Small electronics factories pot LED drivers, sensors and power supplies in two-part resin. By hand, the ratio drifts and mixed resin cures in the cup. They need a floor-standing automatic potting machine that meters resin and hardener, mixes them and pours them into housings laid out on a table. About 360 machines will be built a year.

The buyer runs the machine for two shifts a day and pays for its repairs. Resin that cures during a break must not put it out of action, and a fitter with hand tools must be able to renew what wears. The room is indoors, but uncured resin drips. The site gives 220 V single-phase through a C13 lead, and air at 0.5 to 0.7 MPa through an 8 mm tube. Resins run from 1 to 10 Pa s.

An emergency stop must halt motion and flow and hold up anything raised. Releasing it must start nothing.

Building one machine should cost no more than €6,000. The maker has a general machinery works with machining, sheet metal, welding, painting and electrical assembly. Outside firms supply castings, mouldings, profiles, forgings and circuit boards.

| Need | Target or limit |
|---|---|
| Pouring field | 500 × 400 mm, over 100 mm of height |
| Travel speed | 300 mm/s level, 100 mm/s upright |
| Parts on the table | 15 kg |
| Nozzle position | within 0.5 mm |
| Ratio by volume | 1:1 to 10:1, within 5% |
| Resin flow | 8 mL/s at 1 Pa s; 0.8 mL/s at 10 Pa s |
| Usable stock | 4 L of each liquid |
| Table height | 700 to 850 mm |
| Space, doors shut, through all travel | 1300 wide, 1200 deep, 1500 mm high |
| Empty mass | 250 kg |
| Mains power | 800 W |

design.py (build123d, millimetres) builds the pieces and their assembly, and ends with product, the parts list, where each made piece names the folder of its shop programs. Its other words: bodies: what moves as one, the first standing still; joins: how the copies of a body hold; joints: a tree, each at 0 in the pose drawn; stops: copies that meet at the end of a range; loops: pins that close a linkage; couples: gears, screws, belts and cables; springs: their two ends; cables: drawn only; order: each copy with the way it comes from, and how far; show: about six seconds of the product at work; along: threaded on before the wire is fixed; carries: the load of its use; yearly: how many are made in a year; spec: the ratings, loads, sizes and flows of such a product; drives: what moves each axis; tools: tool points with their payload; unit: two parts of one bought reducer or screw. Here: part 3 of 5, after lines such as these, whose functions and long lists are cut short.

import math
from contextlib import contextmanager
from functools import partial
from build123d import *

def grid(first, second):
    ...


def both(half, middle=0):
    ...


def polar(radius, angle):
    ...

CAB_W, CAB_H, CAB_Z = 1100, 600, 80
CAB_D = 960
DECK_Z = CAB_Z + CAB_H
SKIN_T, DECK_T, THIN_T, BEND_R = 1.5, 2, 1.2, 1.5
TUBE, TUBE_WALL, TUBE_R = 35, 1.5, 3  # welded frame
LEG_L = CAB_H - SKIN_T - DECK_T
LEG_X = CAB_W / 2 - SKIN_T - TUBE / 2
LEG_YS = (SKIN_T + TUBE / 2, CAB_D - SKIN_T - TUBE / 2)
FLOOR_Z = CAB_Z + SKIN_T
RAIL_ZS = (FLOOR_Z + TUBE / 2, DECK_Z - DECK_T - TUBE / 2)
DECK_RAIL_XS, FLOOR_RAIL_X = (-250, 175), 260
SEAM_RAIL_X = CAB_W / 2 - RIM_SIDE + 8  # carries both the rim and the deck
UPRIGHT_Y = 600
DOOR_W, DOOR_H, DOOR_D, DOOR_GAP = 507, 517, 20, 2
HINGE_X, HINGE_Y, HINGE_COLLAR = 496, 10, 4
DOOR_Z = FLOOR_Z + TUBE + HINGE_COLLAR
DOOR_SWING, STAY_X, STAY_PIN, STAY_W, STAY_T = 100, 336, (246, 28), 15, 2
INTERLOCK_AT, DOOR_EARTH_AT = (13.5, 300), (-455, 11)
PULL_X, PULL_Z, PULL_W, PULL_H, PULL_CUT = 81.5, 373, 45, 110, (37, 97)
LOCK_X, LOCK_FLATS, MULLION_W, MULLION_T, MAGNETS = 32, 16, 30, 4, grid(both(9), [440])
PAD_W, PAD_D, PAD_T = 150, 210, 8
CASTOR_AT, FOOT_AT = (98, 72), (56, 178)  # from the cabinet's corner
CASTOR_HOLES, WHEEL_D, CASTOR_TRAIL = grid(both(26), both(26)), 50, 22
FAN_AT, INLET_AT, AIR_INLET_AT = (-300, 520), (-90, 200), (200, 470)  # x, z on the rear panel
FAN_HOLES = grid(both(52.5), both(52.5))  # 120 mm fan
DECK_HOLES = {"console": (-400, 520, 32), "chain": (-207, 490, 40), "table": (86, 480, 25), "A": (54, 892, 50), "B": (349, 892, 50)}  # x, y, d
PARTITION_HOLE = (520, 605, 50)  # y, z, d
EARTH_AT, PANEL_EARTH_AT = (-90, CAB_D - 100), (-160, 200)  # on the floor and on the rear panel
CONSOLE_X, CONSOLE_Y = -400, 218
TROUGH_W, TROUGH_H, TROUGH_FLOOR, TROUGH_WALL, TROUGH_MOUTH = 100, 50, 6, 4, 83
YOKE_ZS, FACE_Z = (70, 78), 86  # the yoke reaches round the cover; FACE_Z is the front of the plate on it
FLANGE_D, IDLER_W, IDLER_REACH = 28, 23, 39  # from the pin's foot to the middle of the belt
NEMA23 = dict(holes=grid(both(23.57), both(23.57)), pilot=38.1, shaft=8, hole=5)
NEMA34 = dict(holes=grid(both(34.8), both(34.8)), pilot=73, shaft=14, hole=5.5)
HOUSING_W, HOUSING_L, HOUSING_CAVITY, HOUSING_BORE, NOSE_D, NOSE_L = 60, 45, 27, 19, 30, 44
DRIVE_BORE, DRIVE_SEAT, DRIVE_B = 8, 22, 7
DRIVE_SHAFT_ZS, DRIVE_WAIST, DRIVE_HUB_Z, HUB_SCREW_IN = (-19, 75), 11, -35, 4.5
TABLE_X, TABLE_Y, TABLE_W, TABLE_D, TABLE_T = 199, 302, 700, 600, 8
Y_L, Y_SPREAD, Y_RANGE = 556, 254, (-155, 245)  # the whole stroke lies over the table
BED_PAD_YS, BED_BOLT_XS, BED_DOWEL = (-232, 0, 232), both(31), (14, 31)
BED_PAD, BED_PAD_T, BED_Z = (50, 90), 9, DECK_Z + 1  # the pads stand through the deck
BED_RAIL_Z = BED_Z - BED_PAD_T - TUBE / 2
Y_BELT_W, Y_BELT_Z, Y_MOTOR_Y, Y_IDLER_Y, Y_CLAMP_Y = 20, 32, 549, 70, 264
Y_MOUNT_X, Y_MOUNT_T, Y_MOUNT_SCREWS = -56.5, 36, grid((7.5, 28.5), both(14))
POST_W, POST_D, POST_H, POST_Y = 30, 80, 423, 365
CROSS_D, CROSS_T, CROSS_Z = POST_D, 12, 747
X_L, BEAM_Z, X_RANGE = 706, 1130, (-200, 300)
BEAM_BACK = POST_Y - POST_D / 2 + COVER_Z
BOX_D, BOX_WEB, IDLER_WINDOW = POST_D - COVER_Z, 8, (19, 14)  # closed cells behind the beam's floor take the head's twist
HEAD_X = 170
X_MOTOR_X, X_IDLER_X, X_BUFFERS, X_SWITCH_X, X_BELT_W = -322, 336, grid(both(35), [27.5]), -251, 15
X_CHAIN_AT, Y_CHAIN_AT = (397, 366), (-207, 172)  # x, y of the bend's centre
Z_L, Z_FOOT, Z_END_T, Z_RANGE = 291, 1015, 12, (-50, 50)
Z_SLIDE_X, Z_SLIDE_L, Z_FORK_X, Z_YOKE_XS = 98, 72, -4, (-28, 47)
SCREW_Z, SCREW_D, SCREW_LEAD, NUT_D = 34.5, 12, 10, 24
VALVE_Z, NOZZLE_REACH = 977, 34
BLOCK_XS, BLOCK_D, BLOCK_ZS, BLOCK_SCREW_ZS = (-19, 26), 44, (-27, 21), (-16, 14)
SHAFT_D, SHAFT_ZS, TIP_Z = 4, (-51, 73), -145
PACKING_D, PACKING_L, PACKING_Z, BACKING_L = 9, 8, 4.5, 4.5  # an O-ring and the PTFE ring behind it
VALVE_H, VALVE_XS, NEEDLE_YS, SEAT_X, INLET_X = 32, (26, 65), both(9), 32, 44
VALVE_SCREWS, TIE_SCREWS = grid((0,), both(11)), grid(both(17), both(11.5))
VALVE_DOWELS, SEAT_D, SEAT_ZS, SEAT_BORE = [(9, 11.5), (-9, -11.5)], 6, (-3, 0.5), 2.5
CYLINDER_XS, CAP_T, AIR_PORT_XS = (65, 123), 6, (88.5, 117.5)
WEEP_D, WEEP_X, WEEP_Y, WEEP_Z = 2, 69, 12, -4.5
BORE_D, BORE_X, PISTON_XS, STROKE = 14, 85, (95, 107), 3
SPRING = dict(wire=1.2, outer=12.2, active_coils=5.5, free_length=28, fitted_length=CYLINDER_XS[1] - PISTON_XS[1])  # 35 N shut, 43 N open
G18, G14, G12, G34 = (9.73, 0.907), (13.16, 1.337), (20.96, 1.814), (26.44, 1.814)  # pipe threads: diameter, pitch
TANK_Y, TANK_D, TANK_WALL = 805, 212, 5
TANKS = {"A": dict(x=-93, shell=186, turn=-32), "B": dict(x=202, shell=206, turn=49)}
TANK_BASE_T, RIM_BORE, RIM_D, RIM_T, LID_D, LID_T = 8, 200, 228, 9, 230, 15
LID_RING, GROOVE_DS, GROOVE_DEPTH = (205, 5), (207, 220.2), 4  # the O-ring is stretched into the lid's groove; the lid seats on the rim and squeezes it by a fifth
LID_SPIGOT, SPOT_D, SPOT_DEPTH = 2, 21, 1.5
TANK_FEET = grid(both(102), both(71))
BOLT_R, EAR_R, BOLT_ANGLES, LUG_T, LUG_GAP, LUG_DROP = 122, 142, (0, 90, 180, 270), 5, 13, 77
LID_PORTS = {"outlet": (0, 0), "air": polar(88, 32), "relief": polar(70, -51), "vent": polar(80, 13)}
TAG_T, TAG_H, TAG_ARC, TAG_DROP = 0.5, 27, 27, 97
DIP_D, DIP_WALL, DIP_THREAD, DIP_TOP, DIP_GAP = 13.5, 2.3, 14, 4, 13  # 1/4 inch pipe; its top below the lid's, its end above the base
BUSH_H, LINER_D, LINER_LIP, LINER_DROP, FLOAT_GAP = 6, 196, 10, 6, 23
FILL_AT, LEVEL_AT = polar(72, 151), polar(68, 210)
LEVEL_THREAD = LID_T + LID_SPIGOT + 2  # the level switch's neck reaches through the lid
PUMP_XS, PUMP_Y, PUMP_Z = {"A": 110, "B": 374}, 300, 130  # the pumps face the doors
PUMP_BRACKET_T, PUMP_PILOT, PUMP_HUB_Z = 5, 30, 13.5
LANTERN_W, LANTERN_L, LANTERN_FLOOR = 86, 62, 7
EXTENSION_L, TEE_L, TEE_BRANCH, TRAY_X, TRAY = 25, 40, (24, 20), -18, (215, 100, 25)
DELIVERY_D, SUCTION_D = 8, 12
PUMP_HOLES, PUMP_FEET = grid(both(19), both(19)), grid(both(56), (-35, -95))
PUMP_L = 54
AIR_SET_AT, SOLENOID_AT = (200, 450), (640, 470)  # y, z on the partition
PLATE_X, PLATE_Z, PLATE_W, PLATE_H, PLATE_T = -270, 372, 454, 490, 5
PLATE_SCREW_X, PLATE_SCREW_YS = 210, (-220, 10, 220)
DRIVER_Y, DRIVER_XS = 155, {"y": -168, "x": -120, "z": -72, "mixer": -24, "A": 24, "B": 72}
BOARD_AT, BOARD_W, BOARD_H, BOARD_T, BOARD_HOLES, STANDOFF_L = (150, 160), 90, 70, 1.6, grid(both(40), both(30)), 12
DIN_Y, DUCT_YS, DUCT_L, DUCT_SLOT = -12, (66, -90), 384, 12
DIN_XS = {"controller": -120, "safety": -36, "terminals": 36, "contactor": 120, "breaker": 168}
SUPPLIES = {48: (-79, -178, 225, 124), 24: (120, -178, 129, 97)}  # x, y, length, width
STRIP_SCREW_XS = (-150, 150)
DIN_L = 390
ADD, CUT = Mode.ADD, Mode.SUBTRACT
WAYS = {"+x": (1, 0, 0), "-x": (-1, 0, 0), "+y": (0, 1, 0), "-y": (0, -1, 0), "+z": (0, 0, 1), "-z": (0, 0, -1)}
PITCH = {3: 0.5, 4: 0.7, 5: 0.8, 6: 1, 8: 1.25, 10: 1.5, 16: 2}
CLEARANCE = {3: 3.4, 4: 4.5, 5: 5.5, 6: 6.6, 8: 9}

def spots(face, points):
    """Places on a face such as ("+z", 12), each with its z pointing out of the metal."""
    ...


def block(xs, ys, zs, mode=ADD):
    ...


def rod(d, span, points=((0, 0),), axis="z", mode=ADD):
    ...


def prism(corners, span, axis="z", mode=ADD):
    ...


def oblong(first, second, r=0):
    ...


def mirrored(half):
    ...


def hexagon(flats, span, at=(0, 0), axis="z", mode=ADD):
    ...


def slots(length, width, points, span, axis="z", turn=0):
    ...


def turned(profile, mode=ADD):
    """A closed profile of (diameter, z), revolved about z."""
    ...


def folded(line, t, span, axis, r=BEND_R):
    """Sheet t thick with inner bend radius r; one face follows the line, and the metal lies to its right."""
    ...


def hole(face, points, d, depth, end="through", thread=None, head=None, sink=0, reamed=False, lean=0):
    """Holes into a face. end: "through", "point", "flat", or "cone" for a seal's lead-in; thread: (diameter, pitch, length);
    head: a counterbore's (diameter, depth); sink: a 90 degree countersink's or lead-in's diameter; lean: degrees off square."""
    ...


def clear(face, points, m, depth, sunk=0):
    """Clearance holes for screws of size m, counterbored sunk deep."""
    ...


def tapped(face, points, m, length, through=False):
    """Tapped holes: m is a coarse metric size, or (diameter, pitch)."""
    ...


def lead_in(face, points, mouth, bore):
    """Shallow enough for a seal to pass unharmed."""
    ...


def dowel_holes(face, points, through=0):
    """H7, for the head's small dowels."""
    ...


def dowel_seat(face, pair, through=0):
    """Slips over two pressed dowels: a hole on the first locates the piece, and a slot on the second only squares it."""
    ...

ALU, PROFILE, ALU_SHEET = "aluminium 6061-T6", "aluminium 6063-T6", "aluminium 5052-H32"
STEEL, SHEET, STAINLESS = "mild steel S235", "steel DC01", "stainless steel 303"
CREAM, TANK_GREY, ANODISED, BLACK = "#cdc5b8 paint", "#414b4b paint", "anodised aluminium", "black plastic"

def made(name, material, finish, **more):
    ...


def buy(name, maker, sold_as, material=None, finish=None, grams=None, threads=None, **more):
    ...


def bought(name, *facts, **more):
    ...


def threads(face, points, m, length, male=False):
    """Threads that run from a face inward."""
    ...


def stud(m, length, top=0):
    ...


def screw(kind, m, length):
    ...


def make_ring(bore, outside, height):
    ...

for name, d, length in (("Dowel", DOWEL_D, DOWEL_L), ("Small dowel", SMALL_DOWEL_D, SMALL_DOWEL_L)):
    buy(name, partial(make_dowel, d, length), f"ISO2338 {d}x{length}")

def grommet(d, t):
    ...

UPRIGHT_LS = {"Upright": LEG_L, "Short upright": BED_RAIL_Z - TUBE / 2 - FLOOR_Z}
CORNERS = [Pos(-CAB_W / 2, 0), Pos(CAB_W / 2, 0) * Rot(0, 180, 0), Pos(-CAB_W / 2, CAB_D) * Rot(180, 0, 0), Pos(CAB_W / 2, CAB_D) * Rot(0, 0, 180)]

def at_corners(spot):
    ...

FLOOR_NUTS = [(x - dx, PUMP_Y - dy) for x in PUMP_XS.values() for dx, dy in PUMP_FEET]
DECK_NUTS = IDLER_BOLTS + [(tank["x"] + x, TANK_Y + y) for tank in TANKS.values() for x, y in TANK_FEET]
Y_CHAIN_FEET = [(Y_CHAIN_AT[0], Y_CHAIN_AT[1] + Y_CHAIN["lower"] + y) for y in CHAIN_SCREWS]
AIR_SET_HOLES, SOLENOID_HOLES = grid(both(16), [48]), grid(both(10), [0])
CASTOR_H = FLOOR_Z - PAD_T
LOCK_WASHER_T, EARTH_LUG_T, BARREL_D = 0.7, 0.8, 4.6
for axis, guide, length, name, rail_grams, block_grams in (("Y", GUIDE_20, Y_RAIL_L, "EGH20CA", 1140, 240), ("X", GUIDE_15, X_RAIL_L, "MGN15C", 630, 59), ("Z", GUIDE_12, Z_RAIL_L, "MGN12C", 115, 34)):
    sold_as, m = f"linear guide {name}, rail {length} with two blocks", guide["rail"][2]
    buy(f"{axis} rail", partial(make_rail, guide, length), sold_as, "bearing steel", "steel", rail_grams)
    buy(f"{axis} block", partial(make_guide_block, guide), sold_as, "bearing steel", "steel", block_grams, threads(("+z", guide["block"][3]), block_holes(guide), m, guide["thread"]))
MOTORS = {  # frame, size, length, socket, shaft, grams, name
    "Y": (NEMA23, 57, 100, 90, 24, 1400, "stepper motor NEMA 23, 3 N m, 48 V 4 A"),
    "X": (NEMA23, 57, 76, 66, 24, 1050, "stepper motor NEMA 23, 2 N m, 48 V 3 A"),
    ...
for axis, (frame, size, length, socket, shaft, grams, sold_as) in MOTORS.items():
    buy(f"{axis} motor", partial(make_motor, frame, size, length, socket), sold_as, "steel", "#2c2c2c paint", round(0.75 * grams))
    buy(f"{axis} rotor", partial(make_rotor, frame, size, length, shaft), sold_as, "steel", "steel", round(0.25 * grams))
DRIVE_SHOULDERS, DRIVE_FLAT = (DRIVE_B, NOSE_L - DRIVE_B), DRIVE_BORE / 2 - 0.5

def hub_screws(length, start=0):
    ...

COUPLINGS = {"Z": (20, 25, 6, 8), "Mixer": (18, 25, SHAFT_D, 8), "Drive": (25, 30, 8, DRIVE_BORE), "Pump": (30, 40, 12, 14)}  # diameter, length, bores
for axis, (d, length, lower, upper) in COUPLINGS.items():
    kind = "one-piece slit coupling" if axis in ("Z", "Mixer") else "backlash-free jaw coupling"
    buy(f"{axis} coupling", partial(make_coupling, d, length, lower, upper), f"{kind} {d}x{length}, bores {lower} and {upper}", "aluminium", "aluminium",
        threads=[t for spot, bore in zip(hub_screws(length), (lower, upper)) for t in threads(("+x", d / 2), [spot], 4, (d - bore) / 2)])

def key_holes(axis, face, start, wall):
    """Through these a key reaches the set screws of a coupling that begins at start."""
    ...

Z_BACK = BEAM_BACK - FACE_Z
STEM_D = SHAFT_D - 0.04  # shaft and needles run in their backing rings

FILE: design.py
NEEDLES = grid(NEEDLE_YS, [0])
VALVE_SIDES = (("-y", -BLOCK_D / 2), ("+y", BLOCK_D / 2))


def valve_bar(xs):
    prism(oblong(both(BLOCK_D / 2), both(VALVE_H / 2), 2), xs, "x")


@made("Valve body", STAINLESS, "stainless steel", threads=[t for face in VALVE_SIDES for t in threads(face, [(INLET_X, 0)], G18, 7)])
def make_valve_body():
    with BuildPart() as piece:
        left, right = ("-x", VALVE_XS[0]), ("+x", VALVE_XS[1])
        valve_bar(VALVE_XS)
        hole(right, NEEDLES, 6.5, VALVE_XS[1] - SEAT_X - SEAT_ZS[1], "flat", head=(PACKING_D, PACKING_L))
        lead_in(right, NEEDLES, PACKING_D + 1.4, PACKING_D)
        hole(right, NEEDLES, SEAT_D, VALVE_XS[1] - SEAT_X - SEAT_ZS[0], "flat", reamed=True)  # in line with the packing
        hole(left, NEEDLES, SEAT_BORE, SEAT_X + SEAT_ZS[0] - VALVE_XS[0], head=(7.2, 1.2))  # the outlet, and the recess for its O-ring
        dowel_holes(right, VALVE_DOWELS)
        clear(right, VALVE_SCREWS, 4, VALVE_XS[1] - VALVE_XS[0], 6)
        tapped(right, TIE_SCREWS, 4, 8)
        for face in VALVE_SIDES:
            hole(face, [(INLET_X, 0)], 8.8, 11, "point", (*G18, 7))  # G1/8 glue inlets
    return piece.part


SEAT = [(SEAT_D + 0.06, SEAT_ZS[1]), (SEAT_D + 0.06, SEAT_ZS[0] + 0.8), (SEAT_D - 0.3, SEAT_ZS[0] + 0.8), (SEAT_D - 0.3, SEAT_ZS[0])]
SEAT_MOUTH = SEAT_BORE + 2 * SEAT_ZS[1]


@made("Valve seat", "acetal (POM)", "white plastic")
def make_valve_seat():
    """A soft 90 degree cone for the needle, pressed in and renewable"""
    with BuildPart() as piece:
        turned([(SEAT_MOUTH, SEAT_ZS[1]), *SEAT, (SEAT_BORE, SEAT_ZS[0]), (SEAT_BORE, 0)])
    return piece.part


@made("Valve spring", "spring steel", "steel")
def make_valve_spring():
    """Shuts the needle against the glue's 12 N when the air fails"""
    return make_ring(SPRING["outer"] - 2 * SPRING["wire"], SPRING["outer"], SPRING["fitted_length"])


RELIEF_D, RELIEF_L = BORE_D + 0.8, 10


@made("Air cylinder", ALU, "#c8963c anodised")
def make_air_cylinder():
    with BuildPart() as piece:
        left, right = ("-x", CYLINDER_XS[0]), ("+x", CYLINDER_XS[1])
        valve_bar(CYLINDER_XS)
        hole(right, NEEDLES, BORE_D, CYLINDER_XS[1] - BORE_X, "flat", head=(17, 1.2), reamed=True)
        hole(right, NEEDLES, RELIEF_D, RELIEF_L, "flat")  # lets the piston's O-ring pass the port unharmed
        lead_in(("+x", CYLINDER_XS[1] - RELIEF_L), NEEDLES, RELIEF_D - 0.1, BORE_D)
        hole(left, NEEDLES, SHAFT_D + 0.2, BORE_X - CYLINDER_XS[0], head=(6.5, 2))
        lead_in(left, NEEDLES, 7.1, 6.5)
        dowel_seat(left, VALVE_DOWELS)
        hole(left, grid(both(WEEP_Y), [WEEP_Z]), WEEP_D, WEEP_X + WEEP_D - CYLINDER_XS[0], "point")
        for face in (left, right):
            hole(face, TIE_SCREWS, CLEARANCE[4], 30, "point")  # drilled from both ends
        for face in VALVE_SIDES:
            hole(face, grid(AIR_PORT_XS, [0]), 4.2, 7, "point", (5, PITCH[5], 5))  # M5 air ports
            hole(face, [(WEEP_X, WEEP_Z)], WEEP_D + 0.5, BLOCK_D / 2 - WEEP_Y + 0.5, "point")  # glue or air that passes a stem's seal shows here
    return piece.part


@made("Cylinder cap", ALU, "#c8963c anodised", threads=threads(("+x", CAP_T), NEEDLES, 5, CAP_T))
def make_cylinder_cap():
    with BuildPart() as piece:
        valve_bar((0, CAP_T))
        clear(("+x", CAP_T), TIE_SCREWS, 4, CAP_T)
        tapped(("+x", CAP_T), NEEDLES, 5, CAP_T, through=True)
    return piece.part


NEEDLE_L = PISTON_XS[0] - SEAT_X
NEEDLE_POINT = [(1, -0.75), (STEM_D, (STEM_D - SEAT_BORE) / 2)]
NEEDLE_TAIL = [(d, NEEDLE_L + z) for d, z in ((2.2, 6), (3, 5.6), (3, 1.2), (2.3, 1.2), (2.3, 0))]


@made("Valve needle", STAINLESS, "stainless steel", threads=stud(3, 4.8, NEEDLE_L + 6))
def make_valve_needle():
    """Its 90 degree point touches the seat at z = 0."""
    with BuildPart() as piece:
        turned([(0, -0.75), *NEEDLE_POINT, (STEM_D, NEEDLE_L), *NEEDLE_TAIL[::-1], (0, NEEDLE_L + 6)])
    return piece.part


PISTON_D, PISTON_L, PISTON_GROOVE = BORE_D - 0.1, PISTON_XS[1] - PISTON_XS[0], (11.5, 5, 7)


@made("Piston", "brass C360", "brass", threads=threads(("-z", 0), [(0, 0)], 3, 7))
def make_piston():
    with BuildPart() as piece:
        d, (root, z0, z1) = PISTON_D, PISTON_GROOVE
        turned([(0, 0), (d - 1, 0), (d, 0.5), (d, z0), (root, z0), (root, z1), (d, z1), (d, PISTON_L), (0, PISTON_L)])
        tapped(("-z", 0), [(0, 0)], 3, 7)
    return piece.part


@bought("Stroke screw", "knurled thumb screw M5x25", "stainless steel", "stainless steel", threads=stud(5, 25))
def make_stroke_screw():
    with BuildPart() as piece:
        turned([(0, -25), (5, -25), (5, 0), (14, 0), (14, 4), (10, 6), (0, 6)])
    return piece.part


def make_elbow(thread, length, body, hose, reach):
    """A swivel elbow: its thread points down from z = 0, and its hose leaves along +y, body above the face."""
    with BuildPart() as piece:
        rod(thread, (-length, 0))
        hexagon(body, (0, 0.35 * body))
        rod(body - 1, (0, 1.5 * body))
        rod(body - 2, (0, reach - 3), [(0, body)], "y")
        rod(body, (reach - 0.6 * body, reach), [(0, body)], "y")
        rod(0.6 * hose, (-length, body + 0.35 * hose), mode=CUT)
        rod(0.5 * hose, (0, reach), [(0, body)], "y", CUT)
        rod(hose, (reach - hose, reach), [(0, body)], "y", CUT)
    return piece.part


buy("Glue elbow", partial(make_elbow, G18[0], 5.5, 13, DELIVERY_D, 26), "compression swivel elbow G1/8 for 8 mm hose, 25 bar", "aluminium", "#5a6ec8 anodised", threads=stud(G18, 5.5))
buy("Air elbow", partial(make_elbow, 5, 3.5, 9, 4, 15), "push-in swivel elbow M5 for 4 mm tube", "PBT", BLACK, threads=stud(5, 3.5))
for name, body, hose in (("Pump elbow", 17, DELIVERY_D), ("Suction elbow", 19, SUCTION_D)):
    buy(name, partial(make_elbow, G14[0], 8, body, hose, 26), f"compression elbow G1/4 for {hose} mm hose", "stainless steel", "stainless steel", threads=stud(G14, 8))
AIR_SLEEVE, AIR_SLEEVE_D = [(195, 1188), (234, 1153), (266, 1108), (282, 1066)], 13  # x, z


@bought("Cable tie", "cable tie 4.8x100", "PA6", BLACK)
def make_cable_tie():
    with BuildPart() as piece:
        turned(oblong((AIR_SLEEVE_D, AIR_SLEEVE_D + 2.4), both(2.4)))
        block((AIR_SLEEVE_D / 2 + 0.5, AIR_SLEEVE_D / 2 + 5), both(3), both(3.5))
    return piece.part


@bought("Air splitter", "push-in Y union for 4 mm tube", "PBT", "#27346e plastic")
def make_air_splitter():
    with BuildPart() as piece:
        rod(9, (-2, 14))
        rod(9, (-14, 0), grid([0], both(4)))
        rod(4, (6, 14), mode=CUT)
        rod(4, (-14, -6), grid([0], both(4)), mode=CUT)
    return piece.part


# ================================================================ tanks
def tank_shell(height):
    turned(oblong((TANK_D - 2 * TANK_WALL, TANK_D), (0, height)))


@made("Tank A shell", STEEL, TANK_GREY)
def make_tank_a_shell():
    with BuildPart() as piece:
        tank_shell(TANKS["A"]["shell"])
    return piece.part


@made("Tank B shell", STEEL, TANK_GREY)
def make_tank_b_shell():
    with BuildPart() as piece:
        tank_shell(TANKS["B"]["shell"])
    return piece.part


@made("Tank base", STEEL, TANK_GREY)
def make_tank_base():
    with BuildPart() as piece:
        with BuildSketch():
            Circle(TANK_D / 2 + 6)
            for x, y in TANK_FEET[:2]:
                SlotCenterToCenter(2 * math.hypot(x, y), 24, rotation=math.degrees(math.atan2(y, x)))
        extrude(amount=TANK_BASE_T)
        clear(("+z", TANK_BASE_T), TANK_FEET, 6, TANK_BASE_T)
    return piece.part


@made("Tank rim", STEEL, TANK_GREY)
def make_tank_rim():
    """Faced after welding."""
    with BuildPart() as piece:
        turned(oblong((RIM_BORE, RIM_D), (0, RIM_T)))
    return piece.part


@made("Tank lug", STEEL, TANK_GREY)
def make_tank_lug():
    """Its origin is the swing bolt's pin."""
    with BuildPart() as piece:
        wall = math.sqrt((TANK_D / 2) ** 2 - (LUG_GAP / 2) ** 2) - BOLT_R
        prism([(wall, -32), (wall + 6, -32), (16, 2, 4), (16, 12, 3), (wall, 12)], both(LUG_T / 2), "y")
        hole(("+y", LUG_T / 2), [(0, 0)], 10.4, LUG_T)
    return piece.part


LID_TOP = ("+z", LID_T)
LID_THREADS = (([LID_PORTS[port] for port in ("air", "relief", "vent")], G14), ([LID_PORTS["outlet"]], G12), ([FILL_AT], G34), ([LEVEL_AT], G18))


@made("Tank lid", STEEL, TANK_GREY, threads=[t for points, size in LID_THREADS for t in threads(LID_TOP, points, size, LID_T + LID_SPIGOT)])
def make_tank_lid():
    with BuildPart() as piece:
        with BuildSketch():
            Circle(LID_D / 2)
            for turn in BOLT_ANGLES[:2]:
                RectangleRounded(2 * EAR_R, 32, 4, rotation=turn)
            with PolarLocations(BOLT_R + 20, len(BOLT_ANGLES)):
                SlotCenterToCenter(40, 11, mode=CUT)
        extrude(amount=LID_T)
        rod(RIM_BORE - 1, (-LID_SPIGOT, 0))  # centres the lid in the rim
        turned(oblong(GROOVE_DS, (0, GROOVE_DEPTH)), CUT)
        hole(LID_TOP, [polar(BOLT_R, turn) for turn in BOLT_ANGLES], SPOT_D, SPOT_DEPTH, "flat")  # a loaded swing bolt can't slip off
        for points, size in LID_THREADS:
            tapped(LID_TOP, points, size, LID_T + LID_SPIGOT, through=True)
    return piece.part


DIP_END = [(G14[0] - 1.6, 0), (G14[0], -0.8), (G14[0], -DIP_THREAD - 3)]


def dip_tube(shell):
    end = DIP_TOP + DIP_GAP - LID_T - RIM_T - shell
    turned([(DIP_D - 2 * DIP_WALL, 0), *DIP_END, (DIP_D, DIP_END[-1][1]), (DIP_D, end), (DIP_D - 2 * DIP_WALL, end)])


@made("Dip tube A", "stainless steel 304", "stainless steel", threads=stud(G14, DIP_THREAD))
def make_dip_tube_a():
    with BuildPart() as piece:
        dip_tube(TANKS["A"]["shell"])
    return piece.part


@made("Dip tube B", "stainless steel 304", "stainless steel", threads=stud(G14, DIP_THREAD))
def make_dip_tube_b():
    with BuildPart() as piece:
        dip_tube(TANKS["B"]["shell"])
    return piece.part


BUSH_L = LID_T + LID_SPIGOT


@bought("Tank bush", "double-tapped tank bush G1/2 x G1/4", "stainless steel", "stainless steel", threads=stud(G12, BUSH_L) + threads(("+z", BUSH_H), [(0, 0)], G14, BUSH_H + BUSH_L))
def make_tank_bush():
    """Takes the outlet valve from above and the dip tube from below."""
    with BuildPart() as piece:
        rod(G12[0], (-BUSH_L, 0))
        hexagon(24, (0, BUSH_H))
        rod(G14[0], (-BUSH_L, BUSH_H), mode=CUT)
    return piece.part


def make_tank_liner(height):
    """Fingers hook under its inturned lip"""
    with BuildPart() as piece:
        inside, mouth = LINER_D - 1, LINER_D - 2 * LINER_LIP
        turned([(0, 0), (LINER_D, 0), (LINER_D, height), (mouth, height), (mouth, height - 1), (inside, height - 1), (inside, 0.5), (0, 0.5)])
    return piece.part


@bought("Swing bolt", "eye bolt DIN 444 M10x90", "steel", "zinc steel", threads=stud(10, 30, 90))
def make_swing_bolt():
    with BuildPart() as piece:
        rod(20, both(6), axis="y")
        rod(10, (0, 90))
        rod(10.1, both(6), axis="y", mode=CUT)
    return piece.part


PIN_GRIP = LUG_GAP + 2 * LUG_T + 1


@bought("Clevis pin", "grooved clevis pin 10x28", "steel", "zinc steel")
def make_clevis_pin():
    with BuildPart() as piece:
        turned([(0, 3), (14, 3), (14, 0), (10, 0), (10, -PIN_GRIP), (8, -PIN_GRIP), (8, -PIN_GRIP - 1.05), (10, -PIN_GRIP - 1.05), (10, -27.5), (9, -28), (0, -28)])
    return piece.part


@bought("E-clip", "DIN6799 8")
def make_e_clip():
    with BuildPart() as piece:
        turned(oblong((8, 16), (0, 1)))
        block((0, 9), both(3.4), (0, 1), CUT)
    return piece.part


@bought("Ring nut", "ring nut M10, light pattern, 46 across", "steel", "chrome", threads=threads(("-z", 0), [(0, 0)], 10, 11))
def make_ring_nut():
    with BuildPart() as piece:
        turned([(0, 0), (21, 0), (18, 11), (0, 11)])
        with Locations(Pos(0, 0, 24) * Rot(90, 0, 90)):
            Torus(19.5, 3.5)
        rod(10, (0, 12), mode=CUT)
    return piece.part


OUTLET_VALVE = "ball valve G1/4 with hose elbow"


def valve_stem(y, z):
    """The square that carries a ball valve's lever, and the nut on it."""
    way = math.copysign(1, y)
    block(both(2.5), (y, y + 4 * way), both(2.5, z))
    hexagon(8, sorted((y + 4 * way, y + 7 * way)), (0, z), "y")


OUTLET_STEM_Z, OUTLET_HOSE_Z = 23, 47


@bought("Outlet valve", OUTLET_VALVE, "brass", "nickel", 130, stud(G14, 9))
def make_outlet_valve():
    with BuildPart() as piece:
        turned([(0, -9), (G14[0], -9), (G14[0], 0), (16, 0), (16, 12), (21, 14), (21, 32), (17, 34), (17, 56), (0, 56)])
        hexagon(18, (0, 6))
        rod(16, (0, 26), [(0, OUTLET_HOSE_Z)], "y")
        rod(8, (-16, 0), [(0, OUTLET_STEM_Z)], "y")
        valve_stem(-16, OUTLET_STEM_Z)
        rod(8, (-9, OUTLET_HOSE_Z + 5), mode=CUT)
        rod(7.5, (0, 26), [(0, OUTLET_HOSE_Z)], "y", CUT)
        rod(SUCTION_D, (16, 26), [(0, OUTLET_HOSE_Z)], "y", CUT)
    return piece.part


def make_lever(length, width):
    with BuildPart() as piece:
        prism([(-6, -5, 3), (18, -3), (20, -width / 2), (length, -width / 2, 3), (length, width / 2, 3), (20, width / 2), (18, 3), (-6, 5, 3)], (-4, 0), "y")
        block(both(2.5), (-4, 0), both(2.5), CUT)
    return piece.part


FILL_VALVE = "brass ball valve G3/4"
buy("Outlet lever", partial(make_lever, 58, 11), OUTLET_VALVE, "steel", "#a83228 plastic", 12)
buy("Fill lever", partial(make_lever, 98, 15), FILL_VALVE, "steel", "#17663f plastic", 35)


@bought("Fill valve", FILL_VALVE, "brass", "brass", 380, stud(G34, 10))
def make_fill_valve():
    """Shut: its lever lies across the bore."""
    with BuildPart() as piece:
        turned([(19, -10), (G34[0], -10), (G34[0], 0), (28, 0), (28, 38), (36, 42), (36, 78), (30, 82), (30, 98), (24, 98), (24, 76), (0, 76), (0, 50), (19, 50)])
        for zs in ((0, 10), (86, 98)):
            hexagon(33, zs)
        rod(24, (76, 98), mode=CUT)
        rod(19, (-10, 50), mode=CUT)
        rod(12, (14, 24), [(0, 70)], "y")
        block(both(6), (22, 24), (70, 86))
        valve_stem(24, 80)
    return piece.part


@bought("Fill plug", "socket plug G3/4", "brass", "brass", threads=stud(G34, 10))
def make_fill_plug():
    with BuildPart() as piece:
        turned([(0, -10), (G34[0], -10), (G34[0], 0), (32, 0), (32, 3), (0, 3)])
        hexagon(12, (-5, 3), mode=CUT)
    return piece.part


RELIEF = "safety relief valve G1/4, 5 bar"


def make_small_valve(height):
    with BuildPart() as piece:
        turned([(6, -9), (G14[0], -9), (G14[0], 0), (14, 0), (14, height), (0, height), (0, 6), (6, 6)])
        hexagon(18, (0, 7))
        rod(6, (-9, 6), mode=CUT)
    return piece.part


@bought("Relief cap", RELIEF, "ABS", "#b8342a plastic")
def make_relief_cap():
    with BuildPart() as piece:
        turned([(14, 0), (19, 0), (19, 16, 2), (0, 16), (0, 12), (14, 12)])
    return piece.part


buy("Relief valve", partial(make_small_valve, 24), RELIEF, "brass", "brass", threads=stud(G14, 9))
buy("Vent cock", partial(make_small_valve, 32), "bleed cock G1/4", "brass", "brass", threads=stud(G14, 9))
REGULATOR, REGULATOR_Z = "air regulator G1/4 with gauge", 54


@bought("Regulator", REGULATOR, "zinc", "#2e2e2e paint", 190, stud(G14, 9))
def make_regulator():
    """Stands on its outlet; the knob points to the left, and the air tube enters on top."""
    with BuildPart() as piece:
        axis = [(0, REGULATOR_Z)]
        rod(G14[0], (-9, 0))
        hexagon(17, (0, 8))
        rod(14, (0, REGULATOR_Z + 28))
        prism(oblong(both(16), both(17, REGULATOR_Z), 5), (-22, 14), "x")
        rod(28, (-58, -22), axis, "x")
        rod(11, (0, 18), [(0, REGULATOR_Z + 22)], "y")
        rod(6, (10, 18), [(0, REGULATOR_Z + 22)], "y", CUT)
    return piece.part

@bought("Gauge", REGULATOR, "steel", "#3a3a3a paint", 50)
def make_gauge():
    with BuildPart() as piece:
        turned([(0, 0), (12, 0), (12, 6), (36, 6), (36, 24), (31, 24), (31, 21), (0, 21)])
        with Locations(Pos(0, 0, 21.5) * Rot(0, 0, 40)):
            Box(24, 1.6, 1)
    return piece.part


buy("Regulator ring", partial(make_ring, 28, 38, 7), REGULATOR, "ABS", "#a82a2a plastic")
buy("Gauge bezel", partial(make_ring, 31, 36, 2), REGULATOR, "steel", "chrome")


def make_level_switch(stem):
    """Screws into the lid from below."""
    with BuildPart() as piece:
        turned([(0, LEVEL_THREAD), (G18[0], LEVEL_THREAD), (G18[0], 0), (8, 0), (8, 35 - stem), (28, 35 - stem, 6), (28, 7 - stem, 6), (8, 7 - stem), (8, -stem), (0, -stem)])
        hexagon(14, (-6, 0))
    return piece.part


for side, tank in TANKS.items():
    height, stem = tank["shell"] - LINER_DROP, tank["shell"] + RIM_T - LID_SPIGOT - FLOAT_GAP
    buy(f"Tank liner {side}", partial(make_tank_liner, height), f"stainless liner pail {LINER_D}x{height} with an inturned lip", "stainless steel", "stainless steel")
    buy(f"Level switch {side}", partial(make_level_switch, stem), f"float level switch 24 V, stem {stem}, G1/8", "stainless steel", "stainless steel", 90, stud(G18, LEVEL_THREAD, LEVEL_THREAD))


@made("Name plate", ALU_SHEET, "aluminium")
def make_name_plate():
    with BuildPart() as piece:
        with BuildSketch(Plane.XZ):
            with Locations(((TANK_D + TAG_T) / 2, 0)):
                Rectangle(TAG_T, TAG_H)
        revolve(axis=Axis.Z, revolution_arc=TAG_ARC)
    return piece.part


# ================================================================ metering pumps
@made("Pump bracket", STEEL, "zinc steel")
def make_pump_bracket():
    """The pump lies on its face y = 0; the foot lies under the motor."""
    with BuildPart() as piece:
        t, back = PUMP_BRACKET_T, ("+y", 0)
        folded([(0, PUMP_Z + LANTERN_W / 2), (0, 0), (-110, 0)], t, both(LANTERN_W / 2), "x", r=6)
        block(both(66), (-110, -24), (0, t))
        hole(back, [(0, PUMP_Z)], PUMP_PILOT + 1, t)
        clear(back, [(x, PUMP_Z + z) for x, z in PUMP_HOLES], 6, t)
        clear(("+z", t), PUMP_FEET, 6, t)
    return piece.part


@made("Pump lantern", ALU, "aluminium")
def make_pump_lantern():
    """Centres the motor on the pump by their two pilots, bored in one set-up, and guards the coupling."""
    with BuildPart() as piece:
        top, bore = ("+z", LANTERN_L), NEMA34["pilot"] + 0.03
        prism(oblong(both(LANTERN_W / 2), both(LANTERN_W / 2), 4), (0, LANTERN_L))
        hole(top, [(0, 0)], bore, LANTERN_L - LANTERN_FLOOR, "flat", sink=bore + 0.6, reamed=True)
        hole(("+z", LANTERN_FLOOR), [(0, 0)], PUMP_PILOT + 0.03, LANTERN_FLOOR, reamed=True)
        lead_in(("-z", 0), [(0, 0)], PUMP_PILOT + 0.6, PUMP_PILOT)
        tapped(top, NEMA34["holes"], 5, 13)
        clear(("-z", 0), PUMP_HOLES, 6, LANTERN_FLOOR)
        key_holes("Pump", ("+y", LANTERN_W / 2), PUMP_HUB_Z - PUMP_BRACKET_T, (LANTERN_W - bore) / 2)
    return piece.part


def make_pump(length):
    """Front plate, gear plate and back plate; the ports are G1/4."""
    with BuildPart() as piece:
        prism(oblong(both(27), (-44, 27), 5), (-length, 0))
        for zs in ((-12, 0), (-length, 12 - length)):
            prism(oblong(both(28), (-45, 28), 6), zs)
        rod(PUMP_PILOT, (0, 8))  # seal housing and pilot
        rod(12.1, (-10, 8), mode=CUT)
        rod(6, (-10, 0), PUMP_HOLES, mode=CUT)
        for xs in ((-27, -17), (17, 27)):
            rod(G14[0], xs, [(-9, -length / 2)], "x", CUT)
    return piece.part


def make_pump_shaft():
    with BuildPart() as piece:
        rod(12, (-10, 32))
        block((5.5, 7), both(6), (12, 32), CUT)
    return piece.part


PUMP = "stainless gear metering pump 3 mL a turn, bare shaft, PTFE seal, bypass at 11 bar"
buy("Metering pump", partial(make_pump, PUMP_L), PUMP, "stainless steel", "stainless steel", 1550,
    threads(("+z", 0), PUMP_HOLES, 6, 10) + [t for face in (("-x", -27), ("+x", 27)) for t in threads(face, [(-9, -PUMP_L / 2)], G14, 10)])
buy("Pump shaft", make_pump_shaft, PUMP, "stainless steel", "steel")


@bought("Strainer", "Y strainer G1/4, 40 mesh", "stainless steel", "stainless steel", 150, stud(G14, 8) + threads(("+z", 50), [(0, 0)], G14, 10))
def make_strainer():
    with BuildPart() as piece:
        rod(G14[0], (-8, 0))
        rod(19, (0, 50))
        for zs in ((2, 10), (42, 50)):
            hexagon(21, zs)
        with Locations(Pos(0, 0, 32) * Rot(125, 0, 0) * Pos(0, 0, 16)):
            Cylinder(8, 32)
        rod(7, (-8, 50), mode=CUT)
        rod(G14[0], (40, 50), mode=CUT)
    return piece.part


def pipe_fitting(length):
    """G1/4, male below and female above."""
    rod(G14[0], (-8, 0))
    hexagon(19, (0, length))
    rod(7, (-8, length), mode=CUT)
    rod(G14[0], (length - 10, length), mode=CUT)


@bought("Port extension", f"hexagon pipe extension G1/4 x {EXTENSION_L}", "stainless steel", "stainless steel", threads=stud(G14, 8) + threads(("+z", EXTENSION_L), [(0, 0)], G14, 10))
def make_port_extension():
    """Lets the strainer turn clear of the bracket."""
    with BuildPart() as piece:
        pipe_fitting(EXTENSION_L)
    return piece.part


TEE_SIDE, TEE_PORT = ("+y", TEE_BRANCH[1]), (0, TEE_BRANCH[0])


@bought("Outlet tee", "street tee G1/4", "stainless steel", "stainless steel",
        threads=stud(G14, 8) + threads(("+z", TEE_L), [(0, 0)], G14, 10) + threads(TEE_SIDE, [TEE_PORT], G14, 10))
def make_outlet_tee():
    with BuildPart() as piece:
        reach = TEE_SIDE[1]
        rod(18, (0, reach), [TEE_PORT], "y")
        pipe_fitting(TEE_L)
        rod(5, (0, reach), [TEE_PORT], "y", CUT)
        rod(G14[0], (reach - 10, reach), [TEE_PORT], "y", CUT)
    return piece.part


SENSOR_L = 62


@bought("Pressure sensor", "pressure sensor 0 to 25 bar, 24 V, 4 to 20 mA, flush diaphragm G1/4, M12 plug", "stainless steel", "stainless steel", 80, stud(G14, 8))
def make_pressure_sensor():
    with BuildPart() as piece:
        turned([(0, -8), (G14[0], -8), (G14[0], 0), (21, 0), (21, SENSOR_L - 12), (12, SENSOR_L - 12), (12, SENSOR_L), (0, SENSOR_L)])
        hexagon(22, (0, 9))
    return piece.part


@bought("Drip tray", "polypropylene tray {}x{}x{}".format(*TRAY), "PP", "grey plastic")
def make_drip_tray():
    with BuildPart() as piece:
        length, width, height = TRAY
        prism(oblong(both(length / 2), both(width / 2), 12), (0, height))
        prism(oblong(both(length / 2 - 2), both(width / 2 - 2), 10), (2, height), mode=CUT)
    return piece.part


# ================================================================ air
@bought("Air set", "air filter-regulator G1/4 with bracket, three outlets and 24 V pressure switch", "zinc", "#9aa0a6 paint", 520)
def make_air_set():
    """Hangs on a wall at z = 0; air comes in at +x and leaves on top of the block at -x."""
    with BuildPart() as piece:
        block(both(22), (10, 56), (0, 2))
        block(both(20), both(20), (2, 65))
        rod(36, (-95, -20), [(0, 45)], "y")
        rod(18, (20, 55), [(0, 45)], "y")
        block((-62, -20), both(12), both(12, 45))
        block((-56, -26), (-42, -12), both(15, 45))
        rod(4.5, (0, 2), AIR_SET_HOLES, mode=CUT)
    return piece.part


@bought("Solenoid valve", "5/2 solenoid valve 24 V 3 W, spring return", "aluminium", "aluminium", 130)
def make_solenoid_valve():
    with BuildPart() as piece:
        block(both(28), both(14), (0, 18))
        block((-68, -28), both(11), (0, 22))
        rod(4.5, (0, 18), SOLENOID_HOLES, mode=CUT)
    return piece.part


@bought("Air inlet", "bulkhead push-in union for 8 mm tube", "brass", "nickel", threads=stud((16, 1), 20))
def make_air_inlet():
    with BuildPart() as piece:
        rod(16, (-20, 12))
        hexagon(19, (0, 5))
        rod(8, (-20, 12), mode=CUT)
    return piece.part


# ================================================================ electrics
DRIVER_HOLE_YS = both(55)


def supply_holes(length):
    return grid(both(length / 2 + 5), [0])


@made("Backplate", ALU, "aluminium")
def make_backplate():
    with BuildPart() as piece:
        top = ("+z", 0)
        prism(oblong(both(PLATE_W / 2), both(PLATE_H / 2), 4), (-PLATE_T, 0))
        hole(top, grid(both(PLATE_SCREW_X), PLATE_SCREW_YS), 5, PLATE_T)
        hole(top, [(BOARD_AT[0] + x, BOARD_AT[1] + y) for x, y in BOARD_HOLES], 4.2, PLATE_T)
        taps = grid(DRIVER_XS.values(), [DRIVER_Y + y for y in DRIVER_HOLE_YS]) + grid(STRIP_SCREW_XS, [*DUCT_YS, DIN_Y])
        taps += [(x + a, y + b) for x, y, length, _ in SUPPLIES.values() for a, b in supply_holes(length)]
        tapped(top, taps, 4, PLATE_T, through=True)
    return piece.part


@made("Interface board", "FR4", "green")
def make_interface_board():
    """Five low-side switches: brake, solenoid valve and the three lamps."""
    with BuildPart() as piece:
        block(both(BOARD_W / 2), both(BOARD_H / 2), (0, BOARD_T))
        hole(("+z", BOARD_T), BOARD_HOLES, 3.2, BOARD_T)
    return piece.part


def make_driver():
    """Stands on edge: heat sink and case, with plug-in terminals above and below."""
    with BuildPart() as piece:
        block(both(17), both(60), (0, 3))
        block(both(17), both(48), (3, 76))
        for z in range(12, 70, 10):
            block((-17, -10), both(48), (z, z + 6), CUT)
        block((5, 16), both(56), (8, 68))
        rod(4.5, (0, 3), grid([0], DRIVER_HOLE_YS), mode=CUT)
    return piece.part


buy("Stepper driver", make_driver, "microstep driver 20 to 50 V, 5.6 A", "aluminium", "#2c2c2c paint", 280)
buy("Mixer driver", make_driver, "sensorless brushless driver 48 V 5 A", "aluminium", "#2c2c2c paint", 280)


def make_supply(length, width, height):
    with BuildPart() as piece:
        block(both(length / 2), both(width / 2), (0, height))
        block(both(length / 2 + 10), both(10), (0, 1.5))
        slots(60, 4, [(12 * k, -8) for k in range(-4, 5)], (height - 2, height), turn=90)
        rod(4.5, (0, 1.5), supply_holes(length), mode=CUT)
    return piece.part


buy("Supply 48 V", partial(make_supply, *SUPPLIES[48][2:], 41), "enclosed power supply 220 V to 48 V 600 W", "aluminium", "aluminium", 950)
buy("Supply 24 V", partial(make_supply, *SUPPLIES[24][2:], 30), "enclosed power supply 220 V to 24 V 100 W", "aluminium", "aluminium", 340)


@bought("DIN rail", f"top-hat rail EN 60715 35x7.5, {DIN_L} long", "steel", "zinc steel")
def make_din_rail():
    with BuildPart() as piece:
        prism(mirrored([(13.5, 0), (13.5, 6.5), (17.5, 6.5), (17.5, 7.5), (12.5, 7.5), (12.5, 1)]), both(DIN_L / 2), "x")
        rod(4.5, (0, 1), grid(STRIP_SCREW_XS, [0]), mode=CUT)
    return piece.part


def make_din_unit(width, height, depth, poles):
    """Snaps over the top-hat rail; a row of terminal screws on each shoulder."""
    with BuildPart() as piece:
        shoulder, nose = max(depth - 18, 46), height / 2 - 16
        prism(mirrored([(17.6, 7.5), (17.6, 6.4), (17, 6.4), (18, 3), (height / 2, 3), (height / 2, shoulder), (nose, shoulder), (nose, depth)]), both(width / 2), "x")
        rod(4, (shoulder - 3, shoulder), grid([(k + 0.5) * width / poles - width / 2 for k in range(poles)], both(height / 2 - 8)), mode=CUT)
    return piece.part


DIN_UNITS = {  # piece, (width, height, depth, poles), grams, colour, name
    "controller": ("Motion controller", (130, 90, 75, 16), 550, "#3c3f44", "PLC with six-axis motion control and two 4 to 20 mA inputs, 24 V 12 W"),
    "safety": ("Safety relay", (22.5, 90, 110, 3), 190, "#d8b520", "safety relay 24 V, two channels, monitored manual reset, signal contact"),
    "terminals": ("Terminal strip", (112, 60, 50, 18), 260, "#8d9094", "terminal blocks 2.5 mm2, 18 ways with earth"),
    "contactor": ("Contactor", (45, 78, 86, 4), 340, "#d5d5d0", "contactor 9 A, coil 24 V, with mirror contact"),
    "breaker": ("Breaker", (36, 82, 72, 2), 220, "#e2e2de", "circuit breaker and main switch, two poles, 220 V 6 A"),
}
for name, sizes, grams, colour, sold_as in DIN_UNITS.values():
    buy(name, partial(make_din_unit, *sizes), sold_as, "PA6 V0", colour + " plastic", grams)


@bought("Wiring duct", f"slotted wiring duct 30x50, {DUCT_L} long", "PVC", "#8d9094 plastic")
def make_wiring_duct():
    with BuildPart() as piece:
        prism(mirrored([(15, 0), (15, 50), (13.5, 50), (13.5, 1.5)]), both(DUCT_L / 2), "x")
        with Locations((0, 0, 29)):
            with GridLocations(DUCT_SLOT, 1, DUCT_L // DUCT_SLOT - 1, 1):
                Box(7, 32, 48, mode=CUT)
        rod(4.5, (0, 1.5), grid(STRIP_SCREW_XS, [0]), mode=CUT)
    return piece.part


@bought("Fan", "axial fan 120 mm 24 V 3 W", "PBT", BLACK, 160, threads(("-z", 0), FAN_HOLES, 4, 10))
def make_fan():
    with BuildPart() as piece:
        prism(oblong(both(60), both(60), 6), (0, 25))
        rod(114, (0, 25), mode=CUT)
        rod(42, (0, 24))
        block(both(58), both(2), (0, 3))
        block(both(2), both(58), (0, 3))
        with Locations(*[Rot(0, 0, 360 * k / 7) * Pos(36, 0, 14) * Rot(35, 0, 0) for k in range(7)]):
            Box(37, 22, 1.2)
        rod(4, (0, 25), FAN_HOLES, mode=CUT)
    return piece.part


@bought("Mains inlet", "IEC C14 mains inlet socket 220 V 6 A with fuse, switch and filter", "PA6 V0", BLACK, 110, threads(("-z", 0), grid(both(20), [0]), 3, 7))
def make_mains_inlet():
    """Fitted from behind the panel, which lies below z = 0."""
    with BuildPart() as piece:
        prism(oblong(both(25), both(28), 4), (0, 7))
        block(both(13.8), both(23.8), (-4, 55))
        block(both(12), (-20, -3), (-4, 12), CUT)
        block(both(9), (8, 20), (-7, -4))
        rod(3, (0, 7), grid(both(20), [0]), mode=CUT)
    return piece.part


# ================================================================ how it goes together
PLACES, BODIES, JOINS, ORDER = {}, {"frame": []}, [], []
OPEN_LISTS = [ORDER]
HERE = Location()


class Station:
    """A frame on one body. Pieces are placed in it in the order in which they are fitted."""

    def __init__(self, at=HERE, body="frame"):
        self.at, self.body = at, body

    def __call__(self, at=HERE, body=None):
        return Station(self.at * at, body or self.body)

    def on(self, face, spot=(0, 0), body=None):
        return self(spots(face, [spot])[0], body)

    def where(self, *xyz):
        return [round(v, 3) for v in (self.at * Pos(*xyz)).position]

    def way(self, name):
        return [round(v, 4) for v in (self.at * Pos(*WAYS[name])).position - self.at.position]

    def copy(self, piece, places=HERE):
        names = []
        for place in places if isinstance(places, list) else [places]:
            PLACES.setdefault(piece, []).append(self.at * place)
            names.append(f"{piece}-{len(PLACES[piece])}")
        BODIES.setdefault(self.body, []).extend(names)
        return names

    def step(self, names, way="+z", travel=150, **how):
        if OPEN_LISTS[-1] and not how:
            how = {"from": self.way(way), "travel": travel}
        OPEN_LISTS[-1].append({"put": names, **how})
        return names

    def put(self, piece, places=HERE, way="+z", travel=150, **how):
        return self.step(self.copy(piece, places), way, travel, **how)

    def fit(self, piece, face, points=((0, 0),), travel=40, beyond=None):
        """beyond: a further move, where the way in turns a corner."""
        how = {"path": [[travel * v for v in self.way(face[0])], list(beyond)]} if beyond else {}
        return self.put(piece, spots(face, points), face[0], travel, **how)

    def screws(self, kind, m, length, face, points=((0, 0),), beyond=None):
        return self.fit(screw(kind, m, length), face, points, length + 45, beyond)

    @contextmanager
    def group(self, name, way="+z", travel=200, **how):
        OPEN_LISTS.append([])
        yield
        steps = OPEN_LISTS.pop()
        OPEN_LISTS[-1].append({"group": name, "steps": steps})
        self.step(["@" + name], way, travel, **how)


def join(first, second, how):
    """Pair by pair; a single copy is joined to all the others."""
    count = max(len(first), len(second))
    JOINS.extend([first[k % len(first)], second[k % len(second)], how] for k in range(count))


SHOP = Station()
FLIP = Rot(0, 180, 0)
PANEL = SHOP.on(("-y", UPRIGHT_Y - PLATE_T), (PLATE_X, PLATE_Z))
CONSOLE = SHOP(Pos(CONSOLE_X, CONSOLE_Y, DECK_Z))
DECK, BASE = (SHOP(Pos(TABLE_X, 0, z)) for z in (DECK_Z, BED_Z))
BRIDGE = SHOP(Pos(TABLE_X, POST_Y, CROSS_Z), "bridge")
BEAM = SHOP.on(("-y", BEAM_BACK), (TABLE_X, BEAM_Z), "bridge")
CARRIAGE = BEAM(Pos(HEAD_X - TABLE_X, 0, 0), "carriage")
Z_UNIT = SHOP.on(("-y", Z_BACK), (HEAD_X, Z_FOOT), "carriage")(Rot(0, 0, 90))
SLIDE = Z_UNIT(Pos(Z_SLIDE_X, 0, 0), "head")
HEAD = SHOP(Pos(HEAD_X, Z_BACK - FACE_Z - NOZZLE_REACH, VALVE_Z), "head")
Y_DRIVE = BASE.on(("+x", Y_MOUNT_X), (Y_MOTOR_Y, Y_BELT_Z))(Rot(0, 0, 90))
Y_IDLER = BASE.on(("+x", -IDLER_REACH), (Y_IDLER_Y, Y_BELT_Z))
X_DRIVE = BEAM(Pos(X_MOTOR_X, 0, -BOX_D) * Rot(0, 0, 90))
Y_MOTOR, X_MOTOR = (drive(Pos(0, 0, -HOUSING_L)) for drive in (Y_DRIVE, X_DRIVE))
X_IDLER = BEAM(Pos(X_IDLER_X, 0, TROUGH_FLOOR))
SPINDLE = Z_UNIT.on(("+x", 0), (0, SCREW_Z))(Rot(0, 0, 90))
LOCK = SHOP.on(("-y", 0), (LOCK_X, PULL_Z), "right door")
PUMP_BEDS = {side: SHOP(Pos(x, PUMP_Y, FLOOR_Z) * Rot(0, 0, 180)) for side, x in PUMP_XS.items()}
PUMPS = {side: bed.on(("-y", 0), (0, PUMP_Z)) for side, bed in PUMP_BEDS.items()}
LIDS = {side: SHOP(Pos(t["x"], TANK_Y, DECK_Z + TANK_BASE_T + t["shell"] + RIM_T + LID_T) * Rot(0, 0, t["turn"])) for side, t in TANKS.items()}
Y_DRAG = SHOP(Pos(*Y_CHAIN_AT, DECK_Z) * Rot(0, 0, -90))
X_DRAG = SHOP(Pos(*X_CHAIN_AT, BEAM_Z + TROUGH_W / 2), "bridge")
AIR_SET, SOLENOID = (SHOP.on(("+x", THIN_T / 2), at) for at in (AIR_SET_AT, SOLENOID_AT))
FAN, INLET = (SHOP.on(("-y", CAB_D - SKIN_T), at) for at in (FAN_AT, INLET_AT))


def weld_cabinet():
    """MIG welds on the frame, stitch welds on the skins; powder coated as one."""
    low, high = RAIL_ZS
    mid_z, sides = FLOOR_Z + LEG_L / 2, both(LEG_X)
    floor = SHOP.put("Floor", Pos(0, 0, CAB_Z))
    join(floor, SHOP.fit("Clinch nut M6", ("-z", CAB_Z), FLOOR_NUTS, 20), "press")
    press_earth_stud(floor, EARTH)
    corners = SHOP.put("Corner pad", [Pos(0, 0, FLOOR_Z - PAD_T / 2) * corner for corner in CORNERS], "-z", 30)
    join(corners, SHOP.fit("Weld nut M16", ("+z", FLOOR_Z), at_corners(FOOT_AT)), "weld")
    legs = SHOP.put("Leg", [Pos(x, y, mid_z) * Rot(0, math.copysign(90, -x), 0) for y, x in grid(LEG_YS, sides)])
    join(corners, legs, "weld")
    for z, turn, xs in ((low, HERE, (*sides, FLOOR_RAIL_X)), (high, FLIP, (*both(SEAM_RAIL_X), *DECK_RAIL_XS))):
        front = SHOP.put("Front rail", Pos(0, LEG_YS[0], z) * turn, "-y", 60)
        rear = SHOP.put("Rear rail", Pos(0, LEG_YS[1], z) * turn, "+y", 60)
        cross = SHOP.put("Cross rail", [Pos(x, CAB_D / 2, z) * Rot(0, 0, 90) * turn for x in xs], "+z", 650)
        join(front * 2 + rear * 2, legs, "weld")
        join(cross[:2], legs, "weld")
        for rail in (front, rear):
            join(rail, cross[2:], "weld")
        face = ("+z", low + TUBE / 2) if z == low else ("-z", high - TUBE / 2)
        join(front, SHOP.fit("Hinge bush", face, grid(both(HINGE_X), [HINGE_Y])), "weld")
        if z == low:
            join(front, SHOP.fit("Hinge bush", face, grid(both(STAY_PIN[0]), [STAY_PIN[1]])), "weld")
            join(corners * 2, front * 2 + rear * 2 + cross[:2] * 2, "weld")
    join(SHOP.put("Mullion", Pos(0, DOOR_D, FLOOR_Z + TUBE), "-y"), ["Front rail-1", "Front rail-2"], "weld")
    beds = SHOP.put("Cross rail", [Pos(x, CAB_D / 2, BED_RAIL_Z) * Rot(0, 0, 90) * FLIP for x in both(Y_SPREAD, TABLE_X)])
    for rail in (front, rear):
        join(rail, beds, "weld")
    for bed, x in zip(beds, both(Y_SPREAD, TABLE_X)):
        join([bed], SHOP.put("Deck pad", [Pos(x, TABLE_Y + y, BED_Z - BED_PAD_T) * Rot(0, 0, 90) for y in BED_PAD_YS]), "weld")
    tall, short = (SHOP.put(piece, Pos(x, UPRIGHT_Y + TUBE / 2, FLOOR_Z + length / 2) * Rot(0, -90, 0), path=[[60, 0, 0], [0, 0, 650]])
                   for (piece, length), x in zip(UPRIGHT_LS.items(), both(PLATE_SCREW_X, PLATE_X)))
    join(short, beds[:1] + floor, "weld")
    inner = tall + SHOP.put("Partition", Pos(0, 0, FLOOR_Z), "+z", 650)
    join(SHOP.put("Deck rim", Pos(0, 0, DECK_Z - DECK_T)), front + rear + cross[:2], "weld")
    with SHOP.group("deck"):
        deck = SHOP.put("Deck", Pos(0, 0, DECK_Z - DECK_T))
        for piece, points in (("Clinch nut M6", DECK_NUTS), ("Clinch nut M4", Y_CHAIN_FEET)):
            join(deck, SHOP.fit(piece, ("-z", DECK_Z - DECK_T), points, 20), "press")
    join(floor, inner + ["Front rail-1", "Rear rail-1", "Cross rail-1", "Cross rail-2", "Cross rail-3"], "weld")
    join(deck, inner + front + rear + cross, "weld")
    for k, way in enumerate(("-x", "+x")):
        join(SHOP.put("Side panel", Pos(both(CAB_W / 2 - SKIN_T / 2)[k], 0, FLOOR_Z), way), legs[k::2], "weld")
    join(SHOP.put("Front panel", Pos(0, 0, CAB_Z), "-y"), legs[:2] + ["Front rail-1", "Front rail-2"], "weld")


def earth_lugs(seat, *turns):
    return [seat(Pos(0, 0, SKIN_T + LOCK_WASHER_T + k * EARTH_LUG_T) * Rot(0, 0, turn)) for k, turn in enumerate(turns)]


EARTH, PANEL_EARTH = SHOP(Pos(*EARTH_AT, CAB_Z)), SHOP.on(("-y", CAB_D), PANEL_EARTH_AT)
DOOR_EARTH = SHOP(Pos(*DOOR_EARTH_AT, DOOR_Z), "left door")
EARTH_LUGS, PANEL_EARTH_LUGS, DOOR_EARTH_LUGS = earth_lugs(EARTH, 90, 0, 180, -90), earth_lugs(PANEL_EARTH, -90), earth_lugs(DOOR_EARTH, 90)


def press_earth_stud(sheet, seat):
    join(sheet, seat.put("Earth stud", way="-z", travel=20), "press")


def fit_earth(seat, lugs):
    """The sheet is masked round the stud, so the washer bites bare metal."""
    seat.put("Serrated washer", Pos(0, 0, SKIN_T))
    for lug in lugs:
        lug.put("Earth lug")
    lugs[-1].put("Earth nut", Pos(0, 0, EARTH_LUG_T))


def fit_cabinet():
    for x, y, d in DECK_HOLES.values():
        join(["Deck-1"], SHOP.fit(grommet(d, DECK_T), ("+z", DECK_Z), [(x, y)]), "snap")
    join(["Partition-1"], SHOP.fit(grommet(PARTITION_HOLE[2], THIN_T), ("+x", THIN_T / 2), [PARTITION_HOLE[:2]]), "snap")
    for x, y in at_corners(CASTOR_AT):
        castor = SHOP(Pos(x, y, CASTOR_H))
        castor.step(castor.copy("Castor fork") + castor.copy("Castor wheel", Pos(0, CASTOR_TRAIL, WHEEL_D / 2 - CASTOR_H) * Rot(0, 90, 0)), "-z", 30)
        castor.screws("Cap", 6, 10, ("-z", -3), CASTOR_HOLES)
    for k, (x, y) in enumerate(at_corners(FOOT_AT), 1):
        with SHOP.group(f"foot {k}", "-z", 40):
            SHOP.put("Levelling foot", Pos(x, y, 0))
            SHOP.put("Foot nut", Pos(x, y, CASTOR_H - 8))
    fit_earth(EARTH, EARTH_LUGS)


def fit_backplate():
    with PANEL.group("backplate", "+z", 750):
        plate = PANEL.put("Backplate")
        board = PANEL(Pos(*BOARD_AT, STANDOFF_L - PLATE_T))
        join(plate, board.put("Standoff", [Pos(x, y, -STANDOFF_L) for x, y in BOARD_HOLES], "-z", 20), "press")
        board.put("Interface board")
        board.screws("Button", 3, 6, ("+z", BOARD_T), BOARD_HOLES)
        rail = PANEL.put("DIN rail", Pos(0, DIN_Y))
        PANEL.screws("Button", 4, 6, ("+z", 1), grid(STRIP_SCREW_XS, [DIN_Y]))
        PANEL.put("Wiring duct", [Pos(0, y) for y in DUCT_YS])
        PANEL.screws("Button", 4, 6, ("+z", 1.5), grid(STRIP_SCREW_XS, DUCT_YS))
        for unit, x in DIN_XS.items():
            join(rail, PANEL.put(DIN_UNITS[unit][0], Pos(x, DIN_Y)), "snap")
        for axis, x in DRIVER_XS.items():
            PANEL.put("Mixer driver" if axis == "mixer" else "Stepper driver", Pos(x, DRIVER_Y))
        PANEL.screws("Button", 4, 8, ("+z", 3), grid(DRIVER_XS.values(), [DRIVER_Y + y for y in DRIVER_HOLE_YS]))
        for volts, (x, y, length, _) in SUPPLIES.items():
            PANEL.put(f"Supply {volts} V", Pos(x, y))
            PANEL(Pos(x, y)).screws("Button", 4, 6, ("+z", 1.5), supply_holes(length))
    PANEL.screws("Tapping", 4.2, 13, ("+z", 0), grid(both(PLATE_SCREW_X), PLATE_SCREW_YS))


def fit_motor(axis, seat, body, turn=HERE):
    cap = seat.copy("Mixer motor cap", Pos(0, 0, -MOTORS[axis][2]) * FLIP) if axis == "Mixer" else []
    seat.step(seat.copy(f"{axis} motor") + seat(turn, body).copy(f"{axis} rotor") + cap, "-z")


def tighten_coupling(axis, hub, end):
    """The set screw of the lower (0) or upper (1) hub bears on its shaft's flat."""
    _, length, *bores = COUPLINGS[axis]
    hub.screws("Set", 4, 5, ("+x", bores[end] / 2 + 4.5), [hub_screws(length)[end]])


def pump_ports(side):
    """The seat of each fitting; the hoses leave upward, and the strainer's cap points down."""
    inlet, outlet = (PUMPS[side].on(face, (-9, -PUMP_L / 2))(Rot(0, 0, -90)) for face in (("-x", -27), ("+x", 27)))
    return {"Port extension": inlet, "Strainer": inlet(Pos(0, 0, EXTENSION_L)), "Suction elbow": inlet(Pos(0, 0, EXTENSION_L + 50)),
            "Outlet tee": outlet, "Pump elbow": outlet(Pos(0, 0, TEE_L)), "Pressure sensor": outlet.on(TEE_SIDE, TEE_PORT)}


def fit_pump(side):
    pump, foot, body = PUMPS[side], PUMP_BEDS[side], f"pump {side} shaft"
    shaft, motor = pump(Rot(0, 0, 90), body), pump(Pos(0, 0, PUMP_BRACKET_T + LANTERN_L) * FLIP)
    hub, through_door = shaft(Pos(0, 0, PUMP_HUB_Z)), [[0, 0, 45], [0, -500, 0]]
    with SHOP.group(f"pump set {side}", path=through_door):
        foot.put("Pump bracket")
        pump.step(pump.copy("Metering pump") + shaft.copy("Pump shaft"), "-z")
        pump.put("Pump lantern", Pos(0, 0, PUMP_BRACKET_T))
        pump.screws("Cap", 6, 20, ("+z", PUMP_BRACKET_T + LANTERN_FLOOR), PUMP_HOLES)
        hub.put("Pump coupling")
        fit_motor("Pump", motor, body, Rot(0, 0, 90))
        motor.screws("Cap", 5, 16, ("-z", -5), NEMA34["holes"])
        for end in (0, 1):
            tighten_coupling("Pump", hub, end)
        for piece, seat in pump_ports(side).items():
            seat.put(piece)
    foot.screws("Cap", 6, 12, ("+z", PUMP_BRACKET_T), PUMP_FEET)
    join(foot.put("Drip tray", Pos(TRAY_X, TRAY[1] / 2 + 2), path=through_door), ["Floor-1"], "rests")


def fit_air():
    AIR_SET.put("Air set")
    AIR_SET.screws("Tapping", 4.2, 9.5, ("+z", 2), AIR_SET_HOLES, (200, 200, 0))
    SOLENOID.put("Solenoid valve")
    SOLENOID.screws("Tapping", 4.2, 25, ("+z", 18), SOLENOID_HOLES)


def fit_drive(axis, seat, pulley_at):
    """The bearings are pressed on the shaft by their inner rings, and lie outside the housing's shoulders."""
    shaft, motor = seat(body=f"{axis.lower()} rotor"), seat(Pos(0, 0, -HOUSING_L))
    hub, pulley = shaft(Pos(0, 0, DRIVE_HUB_Z)), shaft(pulley_at)
    with seat.group(f"{axis.lower()} drive housing", "-z"):
        seat.put("Drive housing")
        spindle = shaft.put("Drive shaft")
        for z, way in ((0, "-z"), (NOSE_L - DRIVE_B, "+z")):
            inner = shaft.copy("Drive bearing inner", Pos(0, 0, z))
            seat.step(seat.copy("Drive bearing outer", Pos(0, 0, z)) + inner, way)
            join(spindle, inner, "press")
        hub.put("Drive coupling", way="-z")
        tighten_coupling("Drive", hub, 1)
        seat.step(pulley.copy(f"{axis} pulley"))
        for way, radius in (("+x", DRIVE_FLAT), ("+y", DRIVE_BORE / 2)):
            pulley.screws("Set", 4, 5, (way, radius + 5), [(0, 3.5)])
    fit_motor(axis, motor, shaft.body)
    motor.screws("Cap", 4, 60, ("-z", -5), NEMA23["holes"])
    tighten_coupling("Drive", hub, 0)
